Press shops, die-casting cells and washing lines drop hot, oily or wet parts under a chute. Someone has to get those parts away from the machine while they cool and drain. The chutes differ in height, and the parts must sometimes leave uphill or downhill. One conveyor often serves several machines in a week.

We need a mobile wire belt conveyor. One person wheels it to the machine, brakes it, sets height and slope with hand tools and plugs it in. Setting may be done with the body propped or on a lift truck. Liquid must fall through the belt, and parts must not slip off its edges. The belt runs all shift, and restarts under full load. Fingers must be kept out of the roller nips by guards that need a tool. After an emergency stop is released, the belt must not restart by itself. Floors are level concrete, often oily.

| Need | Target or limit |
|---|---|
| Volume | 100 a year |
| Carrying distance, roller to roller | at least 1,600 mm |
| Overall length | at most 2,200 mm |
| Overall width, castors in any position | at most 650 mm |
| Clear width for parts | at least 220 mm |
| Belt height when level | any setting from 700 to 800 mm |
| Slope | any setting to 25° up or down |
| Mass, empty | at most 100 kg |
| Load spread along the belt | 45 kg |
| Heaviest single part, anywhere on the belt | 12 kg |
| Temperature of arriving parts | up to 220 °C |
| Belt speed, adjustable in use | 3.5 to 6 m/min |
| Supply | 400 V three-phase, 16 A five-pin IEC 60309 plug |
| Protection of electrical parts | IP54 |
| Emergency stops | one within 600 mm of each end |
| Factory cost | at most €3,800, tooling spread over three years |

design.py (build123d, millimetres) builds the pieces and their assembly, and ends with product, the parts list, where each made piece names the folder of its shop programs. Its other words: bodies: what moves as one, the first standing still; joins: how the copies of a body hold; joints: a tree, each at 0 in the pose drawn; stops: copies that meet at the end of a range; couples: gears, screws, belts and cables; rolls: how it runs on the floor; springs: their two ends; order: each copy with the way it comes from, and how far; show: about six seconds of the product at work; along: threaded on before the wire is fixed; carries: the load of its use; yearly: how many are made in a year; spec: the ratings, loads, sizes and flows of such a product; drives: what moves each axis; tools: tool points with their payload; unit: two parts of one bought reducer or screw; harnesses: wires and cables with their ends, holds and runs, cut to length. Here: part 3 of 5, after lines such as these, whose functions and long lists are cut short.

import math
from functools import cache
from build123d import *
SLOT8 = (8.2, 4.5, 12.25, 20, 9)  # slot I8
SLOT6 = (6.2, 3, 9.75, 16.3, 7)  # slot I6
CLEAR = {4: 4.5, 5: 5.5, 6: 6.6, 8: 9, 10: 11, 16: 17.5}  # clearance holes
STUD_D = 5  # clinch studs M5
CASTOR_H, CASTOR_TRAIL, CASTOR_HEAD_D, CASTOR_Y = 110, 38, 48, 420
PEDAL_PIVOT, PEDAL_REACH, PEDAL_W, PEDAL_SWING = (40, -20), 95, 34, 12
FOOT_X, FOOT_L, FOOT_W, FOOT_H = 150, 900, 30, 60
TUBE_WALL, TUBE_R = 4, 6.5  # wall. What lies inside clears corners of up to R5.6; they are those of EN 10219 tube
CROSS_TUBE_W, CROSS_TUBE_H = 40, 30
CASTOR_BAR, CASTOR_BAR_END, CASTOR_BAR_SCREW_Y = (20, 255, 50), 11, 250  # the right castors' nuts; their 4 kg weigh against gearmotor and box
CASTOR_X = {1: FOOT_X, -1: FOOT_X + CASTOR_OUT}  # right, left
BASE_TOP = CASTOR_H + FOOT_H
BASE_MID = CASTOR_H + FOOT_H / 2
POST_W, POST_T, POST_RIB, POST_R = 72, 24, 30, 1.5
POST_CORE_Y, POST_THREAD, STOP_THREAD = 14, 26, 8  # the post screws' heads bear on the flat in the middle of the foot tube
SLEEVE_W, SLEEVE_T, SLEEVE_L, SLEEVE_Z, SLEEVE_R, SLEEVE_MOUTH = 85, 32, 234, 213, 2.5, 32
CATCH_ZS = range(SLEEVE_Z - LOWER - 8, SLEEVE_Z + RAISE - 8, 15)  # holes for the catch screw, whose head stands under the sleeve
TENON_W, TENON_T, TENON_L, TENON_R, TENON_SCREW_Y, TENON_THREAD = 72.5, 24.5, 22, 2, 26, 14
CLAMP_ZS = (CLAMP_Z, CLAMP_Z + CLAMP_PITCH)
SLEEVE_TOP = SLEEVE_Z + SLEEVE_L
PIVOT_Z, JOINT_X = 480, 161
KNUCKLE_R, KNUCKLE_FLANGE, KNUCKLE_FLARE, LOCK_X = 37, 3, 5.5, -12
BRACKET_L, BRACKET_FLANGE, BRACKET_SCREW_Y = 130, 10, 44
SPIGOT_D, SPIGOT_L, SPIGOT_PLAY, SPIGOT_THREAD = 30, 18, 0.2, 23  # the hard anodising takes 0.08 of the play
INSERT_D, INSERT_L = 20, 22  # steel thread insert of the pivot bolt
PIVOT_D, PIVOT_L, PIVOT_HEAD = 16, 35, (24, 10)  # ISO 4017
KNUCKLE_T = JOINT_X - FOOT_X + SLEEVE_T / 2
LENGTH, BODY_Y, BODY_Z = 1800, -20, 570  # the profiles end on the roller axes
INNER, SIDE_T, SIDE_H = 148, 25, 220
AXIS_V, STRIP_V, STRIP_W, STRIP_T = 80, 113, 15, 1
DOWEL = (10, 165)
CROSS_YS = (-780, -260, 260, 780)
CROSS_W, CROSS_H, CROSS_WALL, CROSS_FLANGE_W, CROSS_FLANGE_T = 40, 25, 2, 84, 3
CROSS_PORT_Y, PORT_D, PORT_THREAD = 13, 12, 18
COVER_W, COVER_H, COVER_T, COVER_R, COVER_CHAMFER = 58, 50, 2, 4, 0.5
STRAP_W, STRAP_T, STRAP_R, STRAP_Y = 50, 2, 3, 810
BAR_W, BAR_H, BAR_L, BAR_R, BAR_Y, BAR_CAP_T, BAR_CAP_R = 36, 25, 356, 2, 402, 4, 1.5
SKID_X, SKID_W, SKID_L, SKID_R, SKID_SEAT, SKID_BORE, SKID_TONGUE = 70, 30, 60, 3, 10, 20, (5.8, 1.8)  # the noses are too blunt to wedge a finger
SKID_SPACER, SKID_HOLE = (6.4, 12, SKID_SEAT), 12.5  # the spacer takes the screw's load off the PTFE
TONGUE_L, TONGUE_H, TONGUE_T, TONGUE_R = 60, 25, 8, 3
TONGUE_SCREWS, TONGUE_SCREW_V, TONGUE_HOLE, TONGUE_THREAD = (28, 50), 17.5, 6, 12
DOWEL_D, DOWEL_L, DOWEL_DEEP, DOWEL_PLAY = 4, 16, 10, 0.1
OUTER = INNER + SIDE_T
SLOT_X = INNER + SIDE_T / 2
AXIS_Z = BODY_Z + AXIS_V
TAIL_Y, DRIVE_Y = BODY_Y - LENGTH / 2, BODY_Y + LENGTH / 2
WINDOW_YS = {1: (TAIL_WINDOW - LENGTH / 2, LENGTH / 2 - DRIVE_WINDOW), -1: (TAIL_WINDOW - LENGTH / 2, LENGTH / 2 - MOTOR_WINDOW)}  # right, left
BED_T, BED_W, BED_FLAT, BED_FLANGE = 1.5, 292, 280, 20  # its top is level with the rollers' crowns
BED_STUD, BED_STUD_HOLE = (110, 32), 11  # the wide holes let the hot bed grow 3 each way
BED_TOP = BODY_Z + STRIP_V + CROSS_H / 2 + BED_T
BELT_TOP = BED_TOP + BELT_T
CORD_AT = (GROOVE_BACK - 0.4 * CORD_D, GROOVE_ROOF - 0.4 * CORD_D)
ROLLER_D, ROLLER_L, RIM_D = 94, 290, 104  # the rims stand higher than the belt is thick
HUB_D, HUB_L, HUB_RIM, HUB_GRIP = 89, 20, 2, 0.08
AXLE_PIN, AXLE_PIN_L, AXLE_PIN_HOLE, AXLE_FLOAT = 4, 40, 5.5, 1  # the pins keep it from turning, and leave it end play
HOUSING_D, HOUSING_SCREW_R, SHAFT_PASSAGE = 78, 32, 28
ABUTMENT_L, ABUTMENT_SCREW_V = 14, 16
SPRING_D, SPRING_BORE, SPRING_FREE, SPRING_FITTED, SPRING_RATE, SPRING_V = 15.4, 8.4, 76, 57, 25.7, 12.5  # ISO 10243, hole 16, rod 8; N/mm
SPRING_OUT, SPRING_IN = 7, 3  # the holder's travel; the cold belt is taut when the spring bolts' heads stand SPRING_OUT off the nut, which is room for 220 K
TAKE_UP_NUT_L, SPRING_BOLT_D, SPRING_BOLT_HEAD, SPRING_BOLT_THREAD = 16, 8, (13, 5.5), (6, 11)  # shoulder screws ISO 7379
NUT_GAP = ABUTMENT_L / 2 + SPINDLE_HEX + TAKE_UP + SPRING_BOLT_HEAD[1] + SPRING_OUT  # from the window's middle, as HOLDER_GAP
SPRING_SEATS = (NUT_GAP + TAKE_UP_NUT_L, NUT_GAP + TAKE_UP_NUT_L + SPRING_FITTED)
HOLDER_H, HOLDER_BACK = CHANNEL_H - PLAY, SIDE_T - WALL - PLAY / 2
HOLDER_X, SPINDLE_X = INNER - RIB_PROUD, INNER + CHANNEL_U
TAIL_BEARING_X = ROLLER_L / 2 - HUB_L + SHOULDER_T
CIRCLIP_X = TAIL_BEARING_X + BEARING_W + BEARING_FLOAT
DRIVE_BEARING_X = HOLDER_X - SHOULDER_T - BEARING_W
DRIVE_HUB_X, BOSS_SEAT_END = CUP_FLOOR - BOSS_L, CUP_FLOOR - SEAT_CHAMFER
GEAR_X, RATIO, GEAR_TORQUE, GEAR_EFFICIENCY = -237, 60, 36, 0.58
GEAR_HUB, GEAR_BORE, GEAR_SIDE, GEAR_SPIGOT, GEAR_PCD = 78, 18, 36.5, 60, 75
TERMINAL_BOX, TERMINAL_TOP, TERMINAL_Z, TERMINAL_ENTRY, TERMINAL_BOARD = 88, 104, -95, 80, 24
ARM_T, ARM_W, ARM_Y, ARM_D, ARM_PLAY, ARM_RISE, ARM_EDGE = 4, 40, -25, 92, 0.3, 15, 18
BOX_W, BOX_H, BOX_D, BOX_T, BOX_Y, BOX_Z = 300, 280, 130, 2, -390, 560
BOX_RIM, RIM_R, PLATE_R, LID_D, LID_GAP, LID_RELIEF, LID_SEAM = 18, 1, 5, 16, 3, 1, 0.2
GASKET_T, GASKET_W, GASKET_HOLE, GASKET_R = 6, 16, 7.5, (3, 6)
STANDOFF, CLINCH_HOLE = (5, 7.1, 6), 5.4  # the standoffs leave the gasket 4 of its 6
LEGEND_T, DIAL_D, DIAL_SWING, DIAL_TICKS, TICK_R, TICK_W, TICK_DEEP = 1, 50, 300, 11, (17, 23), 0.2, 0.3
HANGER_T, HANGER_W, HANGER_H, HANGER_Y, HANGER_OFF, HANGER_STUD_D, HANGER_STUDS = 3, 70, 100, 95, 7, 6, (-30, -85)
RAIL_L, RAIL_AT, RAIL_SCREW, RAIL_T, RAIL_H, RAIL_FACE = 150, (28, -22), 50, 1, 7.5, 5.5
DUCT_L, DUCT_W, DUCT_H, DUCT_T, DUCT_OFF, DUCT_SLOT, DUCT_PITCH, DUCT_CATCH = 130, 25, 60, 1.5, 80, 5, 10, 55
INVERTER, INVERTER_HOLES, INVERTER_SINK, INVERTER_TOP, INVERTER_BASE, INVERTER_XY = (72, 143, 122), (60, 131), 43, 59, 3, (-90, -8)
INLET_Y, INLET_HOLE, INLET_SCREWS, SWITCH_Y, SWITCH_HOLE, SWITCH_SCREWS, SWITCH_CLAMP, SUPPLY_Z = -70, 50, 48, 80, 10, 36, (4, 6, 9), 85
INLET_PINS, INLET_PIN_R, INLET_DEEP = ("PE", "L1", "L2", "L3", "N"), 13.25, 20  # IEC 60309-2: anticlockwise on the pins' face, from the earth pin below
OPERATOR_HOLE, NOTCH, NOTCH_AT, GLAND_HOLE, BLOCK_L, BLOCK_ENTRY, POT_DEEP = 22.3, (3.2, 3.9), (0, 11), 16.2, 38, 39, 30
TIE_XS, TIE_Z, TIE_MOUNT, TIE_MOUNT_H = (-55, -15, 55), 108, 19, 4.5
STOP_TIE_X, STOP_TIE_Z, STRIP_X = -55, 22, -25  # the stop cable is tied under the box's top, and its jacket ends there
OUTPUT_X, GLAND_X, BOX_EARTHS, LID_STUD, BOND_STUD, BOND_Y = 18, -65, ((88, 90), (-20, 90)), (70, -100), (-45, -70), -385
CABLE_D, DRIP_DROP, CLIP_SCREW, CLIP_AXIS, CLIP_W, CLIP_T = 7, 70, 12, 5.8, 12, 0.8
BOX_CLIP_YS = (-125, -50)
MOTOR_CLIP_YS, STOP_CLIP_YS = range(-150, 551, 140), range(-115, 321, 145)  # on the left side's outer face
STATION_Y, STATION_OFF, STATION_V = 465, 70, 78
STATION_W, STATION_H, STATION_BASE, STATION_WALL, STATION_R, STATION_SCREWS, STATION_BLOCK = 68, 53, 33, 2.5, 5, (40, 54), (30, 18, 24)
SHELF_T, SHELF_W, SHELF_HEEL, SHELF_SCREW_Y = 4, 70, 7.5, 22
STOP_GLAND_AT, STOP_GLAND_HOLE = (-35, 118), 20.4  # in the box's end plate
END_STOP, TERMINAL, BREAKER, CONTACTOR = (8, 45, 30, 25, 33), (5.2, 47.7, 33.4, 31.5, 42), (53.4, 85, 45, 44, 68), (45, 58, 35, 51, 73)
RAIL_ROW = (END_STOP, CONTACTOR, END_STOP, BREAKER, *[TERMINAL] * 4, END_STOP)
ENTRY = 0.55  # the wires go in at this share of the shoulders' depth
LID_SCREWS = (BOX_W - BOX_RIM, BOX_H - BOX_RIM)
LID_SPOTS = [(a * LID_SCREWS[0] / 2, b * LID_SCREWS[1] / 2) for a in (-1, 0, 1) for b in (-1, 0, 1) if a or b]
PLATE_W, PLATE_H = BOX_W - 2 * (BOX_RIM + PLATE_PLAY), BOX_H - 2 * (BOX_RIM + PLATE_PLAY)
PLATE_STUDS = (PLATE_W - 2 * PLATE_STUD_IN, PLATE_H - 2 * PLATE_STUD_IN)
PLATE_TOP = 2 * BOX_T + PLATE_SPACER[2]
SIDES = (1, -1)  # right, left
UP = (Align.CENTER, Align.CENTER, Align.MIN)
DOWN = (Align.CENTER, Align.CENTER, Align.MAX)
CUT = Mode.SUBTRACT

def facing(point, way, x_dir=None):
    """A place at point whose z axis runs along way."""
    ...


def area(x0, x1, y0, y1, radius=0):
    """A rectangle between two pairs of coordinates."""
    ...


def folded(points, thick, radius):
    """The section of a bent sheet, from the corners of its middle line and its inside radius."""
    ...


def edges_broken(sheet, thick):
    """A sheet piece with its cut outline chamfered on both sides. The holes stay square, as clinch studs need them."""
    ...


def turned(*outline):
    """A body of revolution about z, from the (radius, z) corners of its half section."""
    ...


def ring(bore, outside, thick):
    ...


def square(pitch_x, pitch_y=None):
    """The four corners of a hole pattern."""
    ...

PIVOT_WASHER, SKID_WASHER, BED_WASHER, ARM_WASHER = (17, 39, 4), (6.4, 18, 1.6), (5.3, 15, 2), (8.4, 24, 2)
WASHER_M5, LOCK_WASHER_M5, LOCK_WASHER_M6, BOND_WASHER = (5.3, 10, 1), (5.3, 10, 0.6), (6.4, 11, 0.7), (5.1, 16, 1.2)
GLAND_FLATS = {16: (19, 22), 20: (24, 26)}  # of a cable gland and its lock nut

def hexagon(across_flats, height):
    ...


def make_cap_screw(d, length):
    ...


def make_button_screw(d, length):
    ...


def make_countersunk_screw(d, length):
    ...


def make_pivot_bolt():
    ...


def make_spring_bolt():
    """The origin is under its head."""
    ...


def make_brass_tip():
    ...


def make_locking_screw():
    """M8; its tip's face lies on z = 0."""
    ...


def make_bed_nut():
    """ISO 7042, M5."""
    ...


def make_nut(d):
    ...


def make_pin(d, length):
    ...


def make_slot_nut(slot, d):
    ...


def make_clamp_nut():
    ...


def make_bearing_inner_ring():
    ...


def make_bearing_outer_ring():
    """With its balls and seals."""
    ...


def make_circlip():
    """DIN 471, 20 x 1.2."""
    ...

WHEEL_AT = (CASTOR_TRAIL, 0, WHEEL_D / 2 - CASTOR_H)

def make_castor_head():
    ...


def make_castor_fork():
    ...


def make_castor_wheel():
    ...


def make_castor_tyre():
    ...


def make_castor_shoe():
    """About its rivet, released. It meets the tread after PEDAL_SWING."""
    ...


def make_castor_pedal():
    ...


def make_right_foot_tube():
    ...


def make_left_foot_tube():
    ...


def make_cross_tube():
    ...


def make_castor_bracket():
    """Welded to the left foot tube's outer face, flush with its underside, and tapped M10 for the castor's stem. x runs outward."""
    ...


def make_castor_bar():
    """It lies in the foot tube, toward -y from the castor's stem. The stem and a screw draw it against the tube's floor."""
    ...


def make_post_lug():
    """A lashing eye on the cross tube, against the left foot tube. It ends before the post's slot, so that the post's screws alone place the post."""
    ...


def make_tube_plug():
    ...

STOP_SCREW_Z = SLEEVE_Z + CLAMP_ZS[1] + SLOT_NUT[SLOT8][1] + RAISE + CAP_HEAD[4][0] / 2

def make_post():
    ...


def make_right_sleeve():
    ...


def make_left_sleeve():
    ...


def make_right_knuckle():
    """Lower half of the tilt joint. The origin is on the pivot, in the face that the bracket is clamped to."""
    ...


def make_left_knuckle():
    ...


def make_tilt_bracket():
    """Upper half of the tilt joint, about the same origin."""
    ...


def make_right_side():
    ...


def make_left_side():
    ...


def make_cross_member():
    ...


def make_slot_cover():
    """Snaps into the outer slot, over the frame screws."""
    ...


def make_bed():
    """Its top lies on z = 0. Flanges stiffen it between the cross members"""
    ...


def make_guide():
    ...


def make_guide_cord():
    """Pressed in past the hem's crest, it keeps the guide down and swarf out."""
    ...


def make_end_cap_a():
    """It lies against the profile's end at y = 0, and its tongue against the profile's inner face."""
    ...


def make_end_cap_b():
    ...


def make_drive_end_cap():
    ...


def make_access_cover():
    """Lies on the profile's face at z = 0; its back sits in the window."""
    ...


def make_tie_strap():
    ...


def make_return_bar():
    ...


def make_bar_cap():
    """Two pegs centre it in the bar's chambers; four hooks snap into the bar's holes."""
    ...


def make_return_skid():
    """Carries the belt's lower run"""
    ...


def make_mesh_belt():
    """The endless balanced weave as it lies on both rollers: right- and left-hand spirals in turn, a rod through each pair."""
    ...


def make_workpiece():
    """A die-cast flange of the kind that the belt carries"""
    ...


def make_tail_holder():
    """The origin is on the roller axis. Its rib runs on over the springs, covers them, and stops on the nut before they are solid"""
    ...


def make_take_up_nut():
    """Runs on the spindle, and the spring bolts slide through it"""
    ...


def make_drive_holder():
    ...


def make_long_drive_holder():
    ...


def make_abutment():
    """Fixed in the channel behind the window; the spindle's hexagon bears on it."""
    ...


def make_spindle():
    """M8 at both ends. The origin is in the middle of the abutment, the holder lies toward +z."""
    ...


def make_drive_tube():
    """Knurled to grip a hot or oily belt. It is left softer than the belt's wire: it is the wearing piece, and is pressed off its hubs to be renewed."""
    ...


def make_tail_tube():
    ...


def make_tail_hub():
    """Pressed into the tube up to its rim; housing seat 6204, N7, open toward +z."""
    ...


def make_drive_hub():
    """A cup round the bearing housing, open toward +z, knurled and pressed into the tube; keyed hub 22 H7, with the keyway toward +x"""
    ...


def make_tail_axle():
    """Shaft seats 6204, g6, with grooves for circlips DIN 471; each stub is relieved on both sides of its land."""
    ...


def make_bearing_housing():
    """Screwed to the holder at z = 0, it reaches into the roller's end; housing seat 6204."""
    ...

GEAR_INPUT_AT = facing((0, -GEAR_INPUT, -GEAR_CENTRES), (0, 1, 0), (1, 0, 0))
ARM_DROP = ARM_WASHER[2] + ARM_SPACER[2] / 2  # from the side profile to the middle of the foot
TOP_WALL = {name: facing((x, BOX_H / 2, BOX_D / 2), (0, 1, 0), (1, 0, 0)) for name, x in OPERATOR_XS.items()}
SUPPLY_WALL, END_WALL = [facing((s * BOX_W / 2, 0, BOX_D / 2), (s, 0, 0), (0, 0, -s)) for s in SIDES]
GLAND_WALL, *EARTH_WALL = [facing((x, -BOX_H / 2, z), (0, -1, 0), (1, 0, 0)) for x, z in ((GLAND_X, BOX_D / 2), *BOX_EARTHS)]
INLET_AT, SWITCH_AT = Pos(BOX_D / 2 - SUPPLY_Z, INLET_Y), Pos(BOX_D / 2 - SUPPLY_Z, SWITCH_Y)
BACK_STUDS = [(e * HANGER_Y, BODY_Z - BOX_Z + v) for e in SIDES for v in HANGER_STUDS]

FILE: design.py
DUCTS = [(RAIL_AT[0], RAIL_AT[1] + e * DUCT_OFF) for e in SIDES]
# Screws in the mounting plate, with the thickness that each holds: inverter, rail, ducts
PLATE_SCREWS = [(INVERTER_XY[0] + x, INVERTER_XY[1] + y, INVERTER_BASE) for x, y in square(*INVERTER_HOLES)]
PLATE_SCREWS += [(x + e * RAIL_SCREW, y, held) for (x, y), held in zip((RAIL_AT, *DUCTS), (RAIL_T, DUCT_T, DUCT_T)) for e in SIDES]


def channel(span, deep):
    """The section of a sheet with two walls folded up."""
    wall = (span - BOX_T) / 2
    return folded([(-wall, deep), (-wall, BOX_T / 2), (wall, BOX_T / 2), (wall, deep)], BOX_T, BOX_T)


def folded_box():
    """Back, top and bottom; the end plates and the rim are welded on."""
    with BuildPart() as box:
        extrude(Plane.YZ * channel(BOX_H, BOX_D), amount=BOX_W / 2, both=True)
        for d, places in ((OPERATOR_HOLE, TOP_WALL.values()), (GLAND_HOLE, [GLAND_WALL]), (STUD_D, [*EARTH_WALL, BOND_STUD, *square(*PLATE_STUDS)]), (HANGER_STUD_D, BACK_STUDS)):
            with Locations(*places):
                Cylinder(d / 2, 2 * BOX_T, mode=CUT)
        with Locations(*[TOP_WALL[name] * Pos(*NOTCH_AT) for name in TOP_WALL if "button" in name]):
            Box(*NOTCH, 2 * BOX_T, mode=CUT)  # key notches of the 22 holes, IEC 60947-5-1
    return box.part


def make_control_box():
    return edges_broken(folded_box(), BOX_T)


def make_box_rim():
    """The gasket's seat, with the holes for the standoffs of the lid screws."""
    with BuildPart() as rim:
        with BuildSketch():
            RectangleRounded(BOX_W, BOX_H, RIM_R)
            RectangleRounded(BOX_W - 2 * BOX_RIM, BOX_H - 2 * BOX_RIM, PLATE_R, mode=CUT)
        extrude(amount=BOX_T)
        with Locations(*LID_SPOTS):
            Hole(STANDOFF[1] / 2)
    return rim.part


def make_mounting_plate():
    """Bare, so that it bonds rail, inverter and box; it goes in through the rim with all that it carries."""
    with BuildPart() as plate:
        with BuildSketch():
            RectangleRounded(PLATE_W, PLATE_H, PLATE_R)
        extrude(amount=-BOX_T)
        with Locations(*square(*PLATE_STUDS)):
            Hole(CLEAR[5] / 2)
        with Locations(*PLATE_SCREWS):
            Hole(CLINCH_HOLE / 2)
    return plate.part


def end_plate_outline(back):
    """It fills the box's section; back is the sign of x toward the box's back."""
    with BuildSketch() as outline:
        with Locations((-back * BOX_T / 2, 0)):
            Rectangle(BOX_D - BOX_T, BOX_H - 2 * BOX_T)
        fillet(outline.vertices().group_by(Axis.X, reverse=back > 0)[0], BOX_T)
    return outline.sketch


def make_supply_plate():
    """Takes the inlet and the main switch."""
    outline = end_plate_outline(1)
    with BuildPart() as plate:
        extrude(outline, amount=-BOX_T)
        for at, d, screws in ((INLET_AT, INLET_HOLE, INLET_SCREWS), (SWITCH_AT, SWITCH_HOLE, SWITCH_SCREWS)):
            with Locations(at):
                Hole(d / 2)
                with Locations(*square(screws)):
                    Hole(CLEAR[4] / 2)
    return plate.part


def make_end_plate():
    """Takes the motor cable's clips on clinch studs, and the stop cable's gland."""
    outline = end_plate_outline(-1)
    with BuildPart() as plate:
        extrude(outline, amount=-BOX_T)
        with Locations(*[(CLIP_SCREW, y) for y in BOX_CLIP_YS]):
            Hole(STUD_D / 2)
        with Locations(STOP_GLAND_AT):
            Hole(STOP_GLAND_HOLE / 2)
    return plate.part


LID_TOP = BOX_D + STANDOFF[2] + BOX_T
LID_W, LID_H = BOX_W + 2 * (LID_GAP + BOX_T), BOX_H + 2 * (LID_GAP + BOX_T)


def folded_lid():
    """A tray whose walls meet corner to corner, outside the gasket."""
    relief = 2 * BOX_T + LID_RELIEF
    with BuildPart() as lid:
        for plane, span, along in ((Plane.XZ, LID_W, LID_H), (Plane.YZ, LID_H, LID_W)):
            extrude(plane * channel(span, LID_D), amount=along / 2 - relief, both=True)
            for wall in (area(span / 2 - BOX_T, span / 2, relief, LID_D), area(-span / 2, BOX_T - span / 2, relief, LID_D)):
                extrude(plane * wall, amount=along / 2 - BOX_T - LID_SEAM, both=True)
        with Locations(*LID_SPOTS):
            Hole(CLEAR[5] / 2)
        with Locations((-LID_STUD[0], LID_STUD[1])):
            Hole(STUD_D / 2)  # earth stud
    return lid.part


def make_box_lid():
    return edges_broken(folded_lid(), BOX_T)


def make_lid_gasket():
    """Closed-cell foam, drawn unpressed."""
    w, h = LID_SCREWS
    with BuildPart() as gasket:
        with BuildSketch():
            RectangleRounded(w + GASKET_W, h + GASKET_W, GASKET_R[0])
            RectangleRounded(w - GASKET_W, h - GASKET_W, GASKET_R[1], mode=CUT)
        extrude(amount=GASKET_T)
        with Locations(*LID_SPOTS):
            Hole(GASKET_HOLE / 2)
    return gasket.part


def dial_ticks():
    with BuildSketch() as ticks:
        with PolarLocations(sum(TICK_R) / 2, DIAL_TICKS, 90 - DIAL_SWING / 2, DIAL_SWING, endpoint=True):
            Rectangle(TICK_R[1] - TICK_R[0], TICK_W)
    return ticks.sketch


def make_speed_dial():
    """Bonded to the box with sealant, under the potentiometer's bezel."""
    ticks = dial_ticks()
    with BuildPart() as dial:
        add(ring(OPERATOR_HOLE, DIAL_D, LEGEND_T))
        extrude(Pos(0, 0, LEGEND_T) * ticks, amount=-TICK_DEEP, mode=CUT)
    return dial.part


@cache
def make_box_hanger():
    """An angle under the side profile; the origin is on the bottom slot, x runs outward."""
    leg = SIDE_T / 2 + HANGER_OFF + HANGER_T / 2
    with BuildPart() as hanger:
        extrude(Plane.XZ * folded([(-SIDE_T / 2, -HANGER_T / 2), (leg, -HANGER_T / 2), (leg, -HANGER_H)], HANGER_T, HANGER_T), amount=HANGER_W / 2, both=True)
        Hole(CLEAR[8] / 2)
        with Locations(*[facing((0, 0, v), (1, 0, 0)) for v in HANGER_STUDS]):
            Hole(CLEAR[6] / 2)
    return hanger.part


STATION_SPOTS = square(*STATION_SCREWS)[::3]  # two opposite holes


def make_stop_bracket():
    """An angle on the side profile's outer face; the origin is on that face's lower edge, x runs outward."""
    leg, shelf = SHELF_T / 2, STATION_V - SHELF_T / 2
    angle = folded([(leg, TONGUE_SCREW_V - SHELF_HEEL), (leg, shelf), (STATION_OFF + STATION_W / 2, shelf)], SHELF_T, SHELF_T)
    with BuildPart() as bracket:
        extrude(Plane.XZ * angle, amount=SHELF_W / 2, both=True)
        with Locations(*STATION_SPOTS):
            with Locations((STATION_OFF, 0)):
                Hole(CLEAR[4] / 2)
        with Locations(*[facing((0, e * SHELF_SCREW_Y, TONGUE_SCREW_V), (1, 0, 0)) for e in SIDES]):
            Hole(CLEAR[5] / 2)
    return bracket.part


def make_mounting_rail():
    """Top-hat rail 35 x 7.5, along x."""
    half = [(13.5, 0), (13.5, RAIL_H - RAIL_T), (17.5, RAIL_H - RAIL_T), (17.5, RAIL_H), (12.5, RAIL_H), (12.5, RAIL_T)]
    with BuildPart() as rail:
        with BuildSketch(Plane.YZ):
            Polygon(*half, *[(-y, z) for y, z in reversed(half)], align=None)
        extrude(amount=RAIL_L / 2, both=True)
        with Locations(*[(e * RAIL_SCREW, 0) for e in SIDES]):
            Hole(CLEAR[4] / 2)
    return rail.part


@cache
def make_wiring_duct():
    """Along x; the wires pass between its fingers."""
    with BuildPart() as duct:
        with BuildSketch(Plane.YZ):
            add(area(-DUCT_W / 2, DUCT_W / 2, 0, DUCT_H))
            add(area(DUCT_T - DUCT_W / 2, DUCT_W / 2 - DUCT_T, DUCT_T, DUCT_H), mode=CUT)
            with Locations(*[(e * DUCT_W / 2, DUCT_CATCH) for e in SIDES]):
                Rectangle(1.2, 2, mode=CUT)  # grooves for the cover's lips
        extrude(amount=DUCT_L / 2, both=True)
        with Locations((0, 0, DUCT_SLOT)):
            with GridLocations(DUCT_PITCH, 1, DUCT_L // DUCT_PITCH, 1):
                Box(DUCT_SLOT, DUCT_W, DUCT_H, align=UP, mode=CUT)
        with Locations(*[(e * RAIL_SCREW, 0) for e in SIDES]):
            Hole(CLEAR[4] / 2)
    return duct.part


@cache
def make_duct_cover():
    side, lip = DUCT_W / 2, DUCT_CATCH + 1
    half = [(side + 1, DUCT_H + 1), (side + 1, lip - 2), (side, lip - 2), (side - 0.5, lip), (side, lip), (side, DUCT_H)]
    with BuildPart() as cover:
        with BuildSketch(Plane.YZ):
            Polygon(*half, *[(-y, z) for y, z in reversed(half)], align=None)
        extrude(amount=DUCT_L / 2, both=True)
    return cover.part


@cache
def make_tie_mount():
    """The wires run along x, the tie through its bridge along y."""
    with BuildPart() as mount:
        with BuildSketch():
            RectangleRounded(TIE_MOUNT, TIE_MOUNT, 2)
        extrude(amount=1.8)
        Box(8, 5, TIE_MOUNT_H, align=UP)
        with Locations((0, 0, 1.8)):
            Box(4, 5, 1.5, align=UP, mode=CUT)
    return mount.part


@cache
def make_terminal_bar():
    """The current bar in a rail terminal, with a clamp at each end."""
    wide, high, _, shoulder, _ = TERMINAL
    with BuildPart() as bar:
        with Locations((0, 0, RAIL_FACE + ENTRY * shoulder)):
            Box(wide / 2, high - 1, 8)
            with GridLocations(1, high, 1, 2):
                Box(2, 20, 3, mode=CUT)
    return bar.part


@cache
def make_rail_device(sizes, poles):
    """Breaker, contactor, terminal or end stop; its back lies on z = 0 and the wires go in at +y and -y."""
    wide, high, nose, shoulder, deep = sizes
    with BuildPart() as device:
        with BuildSketch(Plane((0, 0, RAIL_FACE), (0, 1, 0), (1, 0, 0))):
            add(area(-high / 2, high / 2, -RAIL_FACE, shoulder))
            add(area(-nose / 2, nose / 2, 0, deep))
            add(area(-16, 16, -RAIL_FACE, 0), mode=CUT)
            add(area(-17.6, 17.6, -1.2, 0), mode=CUT)
        extrude(amount=wide / 2, both=True)
        if poles:
            with Locations((0, 0, RAIL_FACE + ENTRY * shoulder)):
                with GridLocations(wide / poles, high, poles, 2):
                    Box(0.6 * wide / poles, 16, 8, mode=CUT)
            with Locations((0, 0, RAIL_FACE + shoulder)):
                with GridLocations(wide / poles, (high + nose) / 2, poles, 2):
                    Cylinder(min(0.2 * (high - nose), 0.35 * wide / poles, 3.5), 8, mode=CUT)  # terminal screws
        if sizes == TERMINAL:
            add(make_terminal_bar(), mode=CUT)
        if sizes == BREAKER:
            with Locations((0, 6, RAIL_FACE + deep)):
                Box(wide - 6, 5, 7, align=UP)  # toggle
    return device.part


def make_inverter_sink():
    wide, high, _ = INVERTER
    with BuildPart() as sink:
        Box(wide, high, INVERTER_BASE, align=UP)
        Box(wide, 2 * INVERTER_TOP, INVERTER_SINK, align=UP)
        with Locations((0, 0, 5)):
            with GridLocations(wide / 8, 1, 7, 1):
                Box(5, high, INVERTER_SINK - 9, align=UP, mode=CUT)
        with Locations(*square(*INVERTER_HOLES)):
            Hole(CLEAR[4] / 2)
    return sink.part


def make_inverter_housing():
    wide, _, deep = INVERTER
    with BuildPart() as housing:
        with Locations((0, 0, INVERTER_SINK)):
            Box(wide, 2 * INVERTER_TOP, deep - INVERTER_SINK - 2, align=UP)
        fillet(housing.edges().filter_by(Axis.Y).group_by(Axis.Z)[-1], 4)
        with Locations(*[(0, e * INVERTER_TOP, (INVERTER_SINK + deep) / 2 - 5) for e in SIDES]):
            with GridLocations(wide / 8, 1, 6, 1):
                Box(3.6, 4, 26, mode=CUT)  # vents, between the rows of terminals
        with Locations((0, 26, deep)):
            Box(58, 47, 2, align=DOWN)  # keypad
        with Locations((0, 38, deep)):
            Box(43, 12, 1.5, mode=CUT)  # display
    return housing.part


# Devices for a 22 hole: the bezel seats on the panel at z = 0.
@cache
def make_button_barrel():
    with BuildPart() as barrel:
        add(turned((0, -18), (11, -18), (11, 0), (14.75, 0), (14.75, 8.8), (12.55, 11), (11.4, 11), (11.4, 1), (0, 1)))
        with Locations(NOTCH_AT):
            Box(3, 2.4, 1.6, align=DOWN)  # key for the panel's notch
    return barrel.part


@cache
def make_ring_nut(outside, high):
    with BuildPart() as nut:
        with BuildSketch(Plane.XY.offset(-BOX_T)):
            Circle(outside / 2)
            with PolarLocations(outside / 2, 12):
                Circle(outside / 2 - 13, mode=CUT)
            Circle(11, mode=CUT)
        extrude(amount=-high)
    return nut.part


@cache
def make_push_button():
    return turned((0, 5.2), (11.25, 5.2), (11.25, 10.5), (10.75, 11), (0, 11))


@cache
def make_button_contacts():
    with BuildPart() as contacts:
        extrude(Plane.XY.offset(-14) * area(-15, 15, -20, 20, 2), amount=-10)  # clips on the barrel
        Hole(11.05, 18)
        extrude(Plane.XY.offset(-24) * area(-4.8, 4.8, -BLOCK_L / 2, BLOCK_L / 2), amount=-28)
        with Locations(*[(0, e * BLOCK_L / 2, -BLOCK_ENTRY) for e in SIDES]):
            Box(8, 12, 4.5, mode=CUT)  # each clamp takes two wires
    return contacts.part


@cache
def make_stop_barrel():
    return turned((0, -13), (11, -13), (11, 0), (14.75, 0), (14.75, 10.2), (14, 11), (9.15, 11), (9.15, 5), (0, 5))


@cache
def make_mushroom_head():
    with BuildPart() as head:
        add(turned((0, 10.2), (9, 10.2), (9, 20), (19, 20), (20, 21), (20, 39), (0, 39)))
        fillet(head.edges().filter_by(GeomType.CIRCLE).sort_by(Axis.Z)[-1], 9.5)
    return head.part


def make_stop_contacts():
    with BuildPart() as contacts:
        extrude(Plane.XY.offset(-13) * area(-14.75, 14.75, -14.75, 14.75, 2), amount=-6)
        with Locations(*[(e * 5, 0, -19) for e in SIDES]):
            Box(9.7, BLOCK_L, 28, align=DOWN)
        with Locations(*[(x, y, -BLOCK_ENTRY) for x, y in square(10, BLOCK_L)]):
            Box(4.5, 12, 4.5, mode=CUT)  # wire entries
    return contacts.part


def station_shell(high):
    """A half of the stop station's box, open toward +z."""
    with BuildPart() as shell:
        with BuildSketch():
            RectangleRounded(STATION_W, STATION_W, STATION_R)
        extrude(amount=high)
        with BuildSketch(Plane.XY.offset(STATION_WALL)):
            RectangleRounded(STATION_W - 2 * STATION_WALL, STATION_W - 2 * STATION_WALL, STATION_R - STATION_WALL)
        extrude(amount=high, mode=CUT)
    return shell.part


STATION_ENTRY = facing((0, -STATION_W / 2, STATION_BASE / 2), (0, -1, 0), (1, 0, 0))
STATION_TERMINALS = STATION_W / 2 - STATION_WALL - STATION_BLOCK[1]


def make_station_base():
    shell = station_shell(STATION_BASE)
    with BuildPart() as base:
        add(shell)
        with Locations(*square(*STATION_SCREWS)):
            Hole(CLEAR[4] / 2)
        with Locations(STATION_ENTRY):
            Hole(STOP_GLAND_HOLE / 2, STATION_WALL)
    return base.part


def make_station_lid():
    shell = station_shell(STATION_H - STATION_BASE)
    with BuildPart() as lid:
        add(shell)
        fillet(lid.edges().group_by(Axis.Z)[0], 2)
        Hole(OPERATOR_HOLE / 2)
        with Locations(*square(STATION_W - 13)):
            Hole(3, 1.5)
    return lid.part


def make_station_contacts():
    """Both contact blocks, clipped into the base; their four terminals stand in one row"""
    with BuildPart() as contacts:
        with Locations((0, STATION_TERMINALS, STATION_WALL)):
            Box(*STATION_BLOCK, align=(Align.CENTER, Align.MIN, Align.MIN))
    return contacts.part


def make_speed_barrel():
    """With the potentiometer and its terminals."""
    return turned((0, -POT_DEEP), (10, -POT_DEEP), (10, -14), (11, -14), (11, 0), (14.75, 0), (14.75, 8.8), (12.55, 11), (11.4, 11), (11.4, 1), (0, 1))


def make_speed_knob():
    with BuildPart() as knob:
        add(turned((0, 1.1), (11.25, 1.1), (11.25, 12), (10, 27), (0, 27)))
        extrude(Plane.XY.offset(26.5) * area(-0.5, 0.5, 2, 11), amount=1, mode=CUT)  # pointer
    return knob.part


def make_switch_plate():
    with BuildPart() as plate:
        extrude(area(-24, 24, -24, 24, 3), amount=5)
        Hole(3.1)
        with Locations(*square(SWITCH_SCREWS)):
            with Locations((0, 0, 5)):
                CounterBoreHole(CLEAR[4] / 2, 4.1, 2.5)
    return plate.part


# The main switch's terminals: z points out of each, toward the inlet or the box's back.
SWITCH_INS = [facing((10 * k, -20, -36), (0, -1, 0), (0, 0, 1)) for k in (1, 0, -1)]
SWITCH_OUTS = [facing((20, 10, 6 * k - 30), (1, 0, 0), (0, 0, 1)) for k in (-1, 0, 1)]


def make_switch_terminals():
    with BuildPart() as terminals:
        with Locations(*SWITCH_INS, *SWITCH_OUTS):
            Box(*SWITCH_CLAMP, align=DOWN)
            Cylinder(1.2, 17, mode=CUT)
    return terminals.part


def make_switch_body():
    with BuildPart() as body:
        extrude(Plane.XY.offset(-BOX_T) * area(-21.5, 21.5, -21.5, 21.5, 2), amount=-18)
        extrude(Plane.XY.offset(-BOX_T) * area(-20, 20, -20, 20, 2), amount=-39)  # contact stages
        Hole(3.1, 10)
        with Locations(*square(SWITCH_SCREWS)):
            Hole(2, 14)  # M4
        with Locations(*SWITCH_INS, *SWITCH_OUTS):
            Box(*SWITCH_CLAMP, align=DOWN, mode=CUT)
    return body.part


def make_switch_knob():
    with BuildPart() as knob:
        add(turned((0, -9.9), (3, -9.9), (3, 5.1), (14.5, 5.1), (14.5, 9), (0, 9)))
        with BuildSketch(Plane.XY.offset(9)):
            SlotOverall(34, 8, rotation=90)
        extrude(amount=16, taper=3)
        with Locations(facing((0, -8, 16), (1, 0, 0))):
            Hole(3)  # for a padlock
    return knob.part


INLET_PIN_AT = {name: Vector(0, -INLET_PIN_R).rotate(Axis.Z, 360 * k / len(INLET_PINS)) for k, name in enumerate(INLET_PINS)}


def make_mains_inlet():
    """IEC 60309 appliance inlet, 16 A, 3P+N+E; its flange seats on the wall at z = 0. Each pin has its terminal straight behind it."""
    with BuildPart() as inlet:
        extrude(area(-31, 31, -31, 31, 5), amount=5)
        add(turned((0, -INLET_DEEP), (INLET_HOLE / 2 - 0.5, -INLET_DEEP), (INLET_HOLE / 2 - 0.5, 1), (28, 1), (28, 55), (25.3, 55), (25.3, 18), (0, 18)))
        for name, at in INLET_PIN_AT.items():
            with Locations(at + (0, 0, 18)):
                Cylinder(*((3.5, 36) if name == "PE" else (2.5, 35)), align=UP)
            with Locations(at - (0, 0, INLET_DEEP)):
                Cylinder(1.5, 8, align=UP, mode=CUT)
        with Locations(*square(INLET_SCREWS)):
            Hole(CLEAR[4] / 2)
    return inlet.part


@cache
def make_cable_gland(d):
    """M16 or M20 x 1.5, closed on a cable of 7."""
    r = d / 2
    with BuildPart() as gland:
        add(turned((0, -8), (r, -8), (r, 5.5), (r + 2.6, 5.5), (r + 2.6, 19), (r - 0.4, 25), (0, 25)))
        add(hexagon(GLAND_FLATS[d][0], 3.5))
        Hole(CABLE_D / 2)
    return gland.part

@cache
def make_clip_band():
    """P-clip: the cable runs along y, the screw stands toward +x."""
    loop, bend, upper, end = CLIP_AXIS - CLIP_T / 2, 1.5 + CLIP_T / 2, 1.5 * CLIP_T + 0.2, CLIP_SCREW + 6
    fall = math.asin((CLIP_AXIS - upper - bend) / (loop + bend))
    knee = (loop + bend) * math.cos(fall)
    with BuildPart() as band:
        with BuildSketch(Plane.XZ):
            with BuildLine():
                Line((end, CLIP_T / 2), (0, CLIP_T / 2))
                CenterArc((0, CLIP_AXIS), loop, -90, -270 - math.degrees(fall))
                CenterArc((knee, upper + bend), bend, 180 - math.degrees(fall), 90 + math.degrees(fall))
                Line((knee, upper), (end, upper))
            trace(line_width=CLIP_T)
        extrude(amount=CLIP_W / 2, both=True)
        with Locations((CLIP_SCREW, 0)):
            Hole(2.65)
        fillet(band.edges().filter_by(Axis.Z).group_by(Axis.X)[-1], 0.4 * CLIP_W)
    return band.part


@cache
def make_clip_liner():
    """A rubber channel that grips the band's edges."""
    with BuildPart() as liner:
        with BuildSketch(Plane.YZ) as lining:
            add(area(-CLIP_W / 2 - 1.2, CLIP_W / 2 + 1.2, -0.8, CLIP_AXIS - CABLE_D / 2))
            add(area(-CLIP_W / 2 - 0.05, CLIP_W / 2 + 0.05, -0.05, CLIP_T + 0.05), mode=CUT)
            add(area(2 - CLIP_W / 2, CLIP_W / 2 - 2, -1.1, 0.1), mode=CUT)
        extrude(amount=4.36)
        revolve(lining.sketch, axis=Axis((0, 0, CLIP_AXIS), (0, 1, 0)), revolution_arc=278)
        split(bisect_by=Plane.XY)
    return liner.part


@cache
def make_gland_nut(d):
    with BuildPart() as nut:
        add(hexagon(GLAND_FLATS[d][1], 5))
        Hole(d / 2)
    return nut.part


# ---------------------------------------------------------------- places
def on_side(s, x, y, z):
    """A piece drawn for the right side, there or turned round onto the left."""
    return Location((s * x, y, z), (0, 0, 90 - 90 * s))


def outward(s, x, y, z, x_dir=None):
    return facing((s * x, y, z), (s, 0, 0), x_dir)


def inward(s, x, y, z, x_dir=None):
    return facing((s * x, y, z), (-s, 0, 0), x_dir)


def from_below(spots, under):
    """Screws that go up into the bottom slots through something that thick."""
    return [facing((s * SLOT_X, y, BODY_Z - under), (0, 0, -1)) for s, y in spots]


def in_bottom_slot(spots):
    return [facing((s * SLOT_X, y, BODY_Z + SLOT8[1]), (0, 0, -1), (0, -1, 0)) for s, y in spots]


FLIP = Rot(0, 180, 0)
FREE_CASTORS = [Location((s * CASTOR_X[s], -s * CASTOR_Y, CASTOR_H), (0, 0, 90)) for s in SIDES]
BRAKE_CASTORS = [Location((s * CASTOR_X[s], s * CASTOR_Y, CASTOR_H), (0, 0, 90)) for s in SIDES]
WHEEL = facing(WHEEL_AT, (0, 1, 0))
PEDAL = Pos(PEDAL_PIVOT[0], 0, PEDAL_PIVOT[1])
CLAMPS = [(s * FOOT_X, SLEEVE_Z + z) for s in SIDES for z in CLAMP_ZS]
WINDOWS = [(s, BODY_Y + WINDOW_YS[s][k]) for k in (0, 1) for s in SIDES]  # tail right, tail left, drive right, drive left
SPINDLES = [facing((s * SPINDLE_X, y, AXIS_Z), (0, y, 0)) for s, y in WINDOWS]
SPRINGS = [facing((s * SPINDLE_X, y, AXIS_Z + e * SPRING_V), (0, -1, 0)) for s, y in WINDOWS[:2] for e in SIDES]
LOCKS = [facing((s * (JOINT_X + LOCK_X), (SPIGOT_PLAY - SPIGOT_D) / 2, PIVOT_Z), (0, -1, 0)) for s in SIDES]
BED_STUDS = [facing((s * BED_STUD[0], BODY_Y + y + s * BED_STUD[1], BED_TOP), (0, 0, -1)) for y in CROSS_YS for s in SIDES]
BRACKET_SPOTS = [(s, e * BRACKET_SCREW_Y) for s in SIDES for e in SIDES]
STRAP_SPOTS = [(s, BODY_Y + e * STRAP_Y) for s in SIDES for e in SIDES]
BAR_SPOTS = [(s, BODY_Y + e * BAR_Y) for s in SIDES for e in SIDES]
ARM_SPOTS = [(-1, DRIVE_Y + ARM_Y)]
HANGER_SPOTS = [(-1, BOX_Y + e * HANGER_Y) for e in SIDES]
ANCHOR, = from_below(ARM_SPOTS, ARM_DROP)
CONVEYED = 1400  # how far the belt carries the workpiece
WORKPIECE = Pos(SKID_X, BODY_Y - CONVEYED / 2, BELT_TOP)
GEARBOX = Pos(GEAR_X, DRIVE_Y, AXIS_Z)
MOTOR = GEARBOX * GEAR_INPUT_AT
SHAFT_SLEEVE = GEARBOX * outward(1, GEAR_SIDE + ARM_T, 0, 0)
SHAFT_CAP = GEARBOX * outward(-1, GEAR_SIDE, 0, 0)
BOX = facing((-OUTER - HANGER_OFF - HANGER_T, BOX_Y, BOX_Z), (-1, 0, 0), (0, -1, 0))
LID = BOX * Pos(0, 0, LID_TOP) * FLIP
PLATE = BOX * Pos(0, 0, PLATE_TOP)
EARTH_STUDS = [*[BOX * wall * FLIP for wall in EARTH_WALL], LID * Pos(-LID_STUD[0], LID_STUD[1]), BOX * Pos(*BOND_STUD, BOX_T) * FLIP]
BOND_SEAT = facing((-SLOT_X, BOND_Y, BODY_Z), (0, 0, -1), (1, 0, 0))  # the bond washer spans the slot, and its teeth bite through the anodising
TAG_SEATS = [*[at * Pos(0, 0, BOX_T + LOCK_WASHER_M5[2]) for at in EARTH_STUDS], BOND_SEAT * Pos(0, 0, BOND_WASHER[2])]
INVERTER_AT = PLATE * Pos(*INVERTER_XY)
TIE_MOUNTS = [BOX * facing((x, BOX_H / 2 - BOX_T, z), (0, -1, 0), (1, 0, 0)) for x, z in (*[(x, TIE_Z) for x in TIE_XS], (STOP_TIE_X, STOP_TIE_Z))]
CLIPS = [BOX * END_WALL * Pos(0, y) for y in BOX_CLIP_YS]
# Along the side the motor cable lies below the clips' screws and the stop cable above them.
CLIPS += [outward(-1, OUTER, y, BODY_Z + TONGUE_SCREW_V, (0, 0, e)) * Pos(-CLIP_SCREW, 0) for e, ys in zip(SIDES, (MOTOR_CLIP_YS, STOP_CLIP_YS)) for y in ys]
CLIP_SEATS = [at * Pos(CLIP_SCREW, 0, 2 * CLIP_T + 0.2) for at in CLIPS]
GLANDS = [BOX * GLAND_WALL, MOTOR * Pos(0, TERMINAL_ENTRY, TERMINAL_Z - TERMINAL_BOX / 2) * FLIP]
SHELF = on_side(-1, OUTER, STATION_Y, BODY_Z)
STATION = Pos(-OUTER - STATION_OFF, STATION_Y, BODY_Z + STATION_V)
STATION_TOP = STATION * Pos(0, 0, STATION_H)
STOP_GLANDS = [BOX * END_WALL * Pos(*STOP_GLAND_AT), STATION * STATION_ENTRY]
INLET, SWITCH = BOX * SUPPLY_WALL * INLET_AT, BOX * SUPPLY_WALL * SWITCH_AT
PANEL = {name: BOX * wall for name, wall in TOP_WALL.items()}
OPERATOR = {name: at * Pos(0, 0, 0 if "button" in name else LEGEND_T) for name, at in PANEL.items()}
ROW_WIDTHS = [device[0] for device in RAIL_ROW]
ON_RAIL = [PLATE * Pos(RAIL_AT[0] - sum(ROW_WIDTHS) / 2 + sum(ROW_WIDTHS[:k]) + wide / 2, RAIL_AT[1], RAIL_H - RAIL_FACE) for k, wide in enumerate(ROW_WIDTHS)]

if __name__ == "__main__":
    assembly = Compound(children=[
        on_side(1, FOOT_X, 0, BASE_MID) * make_right_foot_tube(),  # Right foot tube-1
        on_side(-1, FOOT_X, 0, BASE_MID) * make_left_foot_tube(),  # Left foot tube-1
        Location((0, 0, BASE_MID)) * make_cross_tube(),  # Cross tube-1
        *[Location((FOOT_X, e * CASTOR_Y, CASTOR_H + TUBE_WALL), (0, 0, 90 - 90 * e)) * make_castor_bar() for e in SIDES],  # Castor bar
        *[facing((FOOT_X, e * CASTOR_BAR_SCREW_Y, CASTOR_H), (0, 0, -1)) * make_button_screw(6, 16) for e in SIDES],  # Castor bar screw
        *[on_side(-1, FOOT_X + FOOT_W / 2, e * CASTOR_Y, CASTOR_H) * make_castor_bracket() for e in SIDES],  # Castor bracket
        on_side(-1, FOOT_X - FOOT_W / 2, 0, BASE_MID + CROSS_TUBE_H / 2) * make_post_lug(),  # Post lug-1
        *[facing((s * FOOT_X, e * FOOT_L / 2, BASE_MID), (0, e, 0), (1, 0, 0)) * make_tube_plug() for s in SIDES for e in SIDES],  # Tube plug
        *[at * make_castor_head() for at in FREE_CASTORS],  # Castor head
        *[at * make_castor_fork() for at in FREE_CASTORS],  # Castor fork
        *[at * WHEEL * make_castor_wheel() for at in FREE_CASTORS],  # Castor wheel
        *[at * WHEEL * make_castor_tyre() for at in FREE_CASTORS],  # Castor tyre
        *[at * make_castor_head() for at in BRAKE_CASTORS],  # Brake castor head
        *[at * make_castor_fork() for at in BRAKE_CASTORS],  # Brake castor fork
        *[at * WHEEL * make_castor_wheel() for at in BRAKE_CASTORS],  # Brake castor wheel
        *[at * WHEEL * make_castor_tyre() for at in BRAKE_CASTORS],  # Brake castor tyre
        *[at * PEDAL * make_castor_shoe() for at in BRAKE_CASTORS],  # Brake castor shoe
        *[at * PEDAL * make_castor_pedal() for at in BRAKE_CASTORS],  # Brake castor pedal

        *[on_side(s, FOOT_X, 0, BASE_TOP) * make_post() for s in SIDES],  # Post
        *[facing((s * FOOT_X, e * POST_CORE_Y, BASE_TOP - TUBE_WALL), (0, 0, -1)) * make_cap_screw(8, 25) for s in SIDES for e in SIDES],  # Post screw
        *[facing((s * FOOT_X, POST_W / 2 - SLOT8[2], STOP_SCREW_Z), (0, 1, 0)) * make_cap_screw(4, 6) for s in SIDES],  # Stop screw
        *[outward(s, FOOT_X + POST_T / 2, 0, CATCH_ZS[0]) * make_cap_screw(8, 12) for s in SIDES],  # Catch screw
        Location((FOOT_X, 0, SLEEVE_Z)) * make_right_sleeve(),  # Right sleeve-1
        Location((-FOOT_X, 0, SLEEVE_Z)) * make_left_sleeve(),  # Left sleeve-1
        *[facing((x, POST_W / 2 - SLOT8[1], z), (0, 1, 0), (0, 0, 1)) * make_clamp_nut() for x, z in CLAMPS[::2]],  # Clamp nut
        *[facing((x, SLEEVE_W / 2, z), (0, 1, 0)) * make_cap_screw(8, 18) for x, z in CLAMPS],  # Clamp screw
        Location((JOINT_X, 0, PIVOT_Z)) * make_right_knuckle(),  # Right knuckle-1
        Location((-JOINT_X, 0, PIVOT_Z)) * make_left_knuckle(),  # Left knuckle-1
        *[inward(s, FOOT_X - SLEEVE_T / 2, e * TENON_SCREW_Y, SLEEVE_TOP - TENON_L / 2) * make_button_screw(6, 16) for s in SIDES for e in SIDES],  # Tenon screw
        *[at * make_locking_screw() for at in LOCKS],  # Locking screw
        *[at * make_brass_tip() for at in LOCKS],  # Locking screw tip
        *[on_side(s, JOINT_X, 0, PIVOT_Z) * make_tilt_bracket() for s in SIDES],  # Tilt bracket
        *[outward(s, JOINT_X - SPIGOT_L, 0, PIVOT_Z) * ring(PIVOT_D, INSERT_D, INSERT_L) for s in SIDES],  # Pivot insert
        *[inward(s, JOINT_X - KNUCKLE_T, 0, PIVOT_Z) * ring(*PIVOT_WASHER) for s in SIDES],  # Pivot spring washer
        *[inward(s, JOINT_X - KNUCKLE_T - PIVOT_WASHER[2], 0, PIVOT_Z) * make_pivot_bolt() for s in SIDES],  # Pivot bolt
        *[at * make_cap_screw(8, 20) for at in from_below(BRACKET_SPOTS, BRACKET_FLANGE)],  # Bracket screw
        *[at * make_slot_nut(SLOT8, 8) for at in in_bottom_slot(BRACKET_SPOTS + ARM_SPOTS + HANGER_SPOTS)],  # Slot nut M8

        Location((INNER, BODY_Y, BODY_Z)) * make_right_side(),  # Right side-1
        Location((-INNER, BODY_Y, BODY_Z)) * make_left_side(),  # Left side-1
        *[Location((0, BODY_Y + y, BODY_Z + STRIP_V)) * make_cross_member() for y in CROSS_YS],  # Cross member
        *[outward(s, OUTER - SLOT6[2], BODY_Y + y + e * CROSS_PORT_Y, BODY_Z + STRIP_V) * make_button_screw(6, 30) for s in SIDES for y in CROSS_YS for e in SIDES],  # Frame screw
        *[on_side(s, OUTER, BODY_Y, BODY_Z + STRIP_V) * make_slot_cover() for s in SIDES],  # Slot cover
        Location((0, BODY_Y, BED_TOP)) * make_bed(),  # Bed-1
        *[at * make_pin(5, 15) for at in BED_STUDS],  # Bed stud
        *[at * Pos(0, 0, BED_T + CROSS_FLANGE_T) * ring(*BED_WASHER) for at in BED_STUDS],  # Bed washer
        *[at * Pos(0, 0, BED_T + CROSS_FLANGE_T + BED_WASHER[2]) * make_bed_nut() for at in BED_STUDS],  # Bed nut
        *[on_side(s, INNER, BODY_Y, BODY_Z) * make_guide() for s in SIDES],  # Guide
        *[facing((s * (INNER + CORD_AT[0]), TAIL_Y, BODY_Z + CORD_AT[1]), (0, 1, 0)) * make_guide_cord() for s in SIDES],  # Guide cord
        *[on_side(s, INNER, BODY_Y + s * LENGTH / 2, BODY_Z) * make_end_cap_a() for s in SIDES],  # End cap A
        on_side(1, INNER, TAIL_Y, BODY_Z) * make_end_cap_b(),  # End cap B-1
        on_side(-1, INNER, DRIVE_Y, BODY_Z) * make_drive_end_cap(),  # Drive end cap-1
        *[facing((s * (INNER + DOWEL[0]), BODY_Y + e * (LENGTH + DOWEL_L) / 2, BODY_Z + DOWEL[1]), (0, -e, 0)) * ring(2.4, DOWEL_D, DOWEL_L) for s in SIDES for e in SIDES],  # Cap dowel
        *[inward(s, INNER - TONGUE_T, BODY_Y + e * (LENGTH / 2 - y), BODY_Z + TONGUE_SCREW_V) * make_button_screw(5, 16) for s in SIDES for e in SIDES for y in TONGUE_SCREWS],  # End cap screw
        *[outward(s, OUTER, y, AXIS_Z, (0, s, 0)) * make_access_cover() for s, y in WINDOWS],  # Access cover
        *[outward(s, OUTER + COVER_T, y, AXIS_Z - ABUTMENT_SCREW_V) * make_countersunk_screw(5, 12) for s, y in WINDOWS],  # Cover screw
        *[Location((0, BODY_Y + e * STRAP_Y, BODY_Z - STRAP_T)) * make_tie_strap() for e in SIDES],  # Tie strap
        *[at * make_button_screw(6, 12) for at in from_below(STRAP_SPOTS, STRAP_T)],  # Strap screw
        *[Location((0, BODY_Y + e * BAR_Y, BODY_Z - BAR_H / 2)) * make_return_bar() for e in SIDES],  # Return bar
        *[outward(s, BAR_L / 2, y, BODY_Z - BAR_H / 2, (0, 1, 0)) * make_bar_cap() for s, y in BAR_SPOTS],  # Bar cap
        *[at * make_button_screw(6, 35) for at in from_below(BAR_SPOTS, BAR_H)],  # Bar screw
        *[at * make_slot_nut(SLOT8, 6) for at in in_bottom_slot(STRAP_SPOTS + BAR_SPOTS)],  # Slot nut M6
        *[Location((s * SKID_X, y, BODY_Z)) * make_return_skid() for s, y in BAR_SPOTS],  # Return skid
        *[Location((s * SKID_X, y, BODY_Z)) * ring(*SKID_SPACER) for s, y in BAR_SPOTS],  # Skid spacer
        *[Location((s * SKID_X, y, BODY_Z + SKID_SEAT)) * ring(*SKID_WASHER) for s, y in BAR_SPOTS],  # Skid washer
        *[Location((s * SKID_X, y, BODY_Z + SKID_SEAT + SKID_WASHER[2])) * make_cap_screw(6, 20) for s, y in BAR_SPOTS],  # Skid screw
        *[Location((s * SKID_X, y, BODY_Z - SLOT6[1])) * make_slot_nut(SLOT6, 6) for s, y in BAR_SPOTS],  # Skid nut

        make_mesh_belt().move(Location((0, BODY_Y, AXIS_Z))),  # Mesh belt-1
        WORKPIECE * make_workpiece(),  # Workpiece-1
        *[on_side(s, INNER, y, AXIS_Z) * make_abutment() for s, y in WINDOWS],  # Abutment
        *[inward(s, INNER, BODY_Y + y, AXIS_Z + e * ABUTMENT_SCREW_V) * make_button_screw(5, 12) for s in SIDES for y in WINDOW_YS[s] for e in SIDES],  # Abutment screw
        *[at * make_spindle() for at in SPINDLES],  # Spindle
        *[at * FLIP * Pos(0, 0, ABUTMENT_L / 2) * make_nut(8) for at in SPINDLES],  # Lock nut
        *[on_side(s, INNER, y - NUT_GAP - TAKE_UP_NUT_L / 2, AXIS_Z) * make_take_up_nut() for s, y in WINDOWS[:2]],  # Take-up nut
        *[at * Pos(0, 0, SPRING_SEATS[0]) * ring(SPRING_BORE, SPRING_D, SPRING_FITTED) for at in SPRINGS],  # Take-up spring
        *[at * Pos(0, 0, NUT_GAP - SPRING_OUT) * FLIP * make_spring_bolt() for at in SPRINGS],  # Spring bolt
        *[Location((s * INNER, TAIL_Y, AXIS_Z), (0, 90 + 90 * s, 180)) * make_tail_holder() for s in SIDES],  # Tail holder
        outward(1, 0, TAIL_Y, AXIS_Z, (0, 0, 1)) * make_tail_axle(),  # Tail axle-1
        *[Location((s * SPINDLE_X, TAIL_Y, AXIS_Z - AXLE_PIN_L / 2)) * ring(2.4, AXLE_PIN, AXLE_PIN_L) for s in SIDES],  # Axle pin
        outward(1, 0, TAIL_Y, AXIS_Z) * make_tail_tube(),  # Tail tube-1
        *[outward(s, ROLLER_L / 2 - HUB_L, TAIL_Y, AXIS_Z) * make_tail_hub() for s in SIDES],  # Tail hub
        *[outward(s, TAIL_BEARING_X, TAIL_Y, AXIS_Z) * make_bearing_inner_ring() for s in SIDES],  # Tail bearing inner
        *[outward(s, TAIL_BEARING_X, TAIL_Y, AXIS_Z) * make_bearing_outer_ring() for s in SIDES],  # Tail bearing outer
        *[outward(s, CIRCLIP_X + 0.05, TAIL_Y, AXIS_Z) * make_circlip() for s in SIDES],  # Circlip
        Location((INNER, DRIVE_Y, AXIS_Z)) * make_drive_holder(),  # Drive holder-1
        Location((-INNER, DRIVE_Y, AXIS_Z)) * FLIP * make_long_drive_holder(),  # Long drive holder-1
        *[inward(s, HOLDER_X, DRIVE_Y, AXIS_Z, (0, 1, 0)) * make_bearing_housing() for s in SIDES],  # Bearing housing
        *[outward(s, INNER + HOLDER_BACK, DRIVE_Y + e * HOUSING_SCREW_R, AXIS_Z) * make_countersunk_screw(6, 35) for s in SIDES for e in SIDES],  # Housing screw
        *[outward(s, DRIVE_BEARING_X, DRIVE_Y, AXIS_Z) * make_bearing_inner_ring() for s in SIDES],  # Drive bearing inner
        *[outward(s, DRIVE_BEARING_X, DRIVE_Y, AXIS_Z) * make_bearing_outer_ring() for s in SIDES],  # Drive bearing outer
        outward(1, 0, DRIVE_Y, AXIS_Z) * make_drive_tube(),  # Drive tube-1
        *[outward(s, DRIVE_HUB_X, DRIVE_Y, AXIS_Z, (0, 0, 1)) * make_drive_hub() for s in SIDES],  # Drive hub
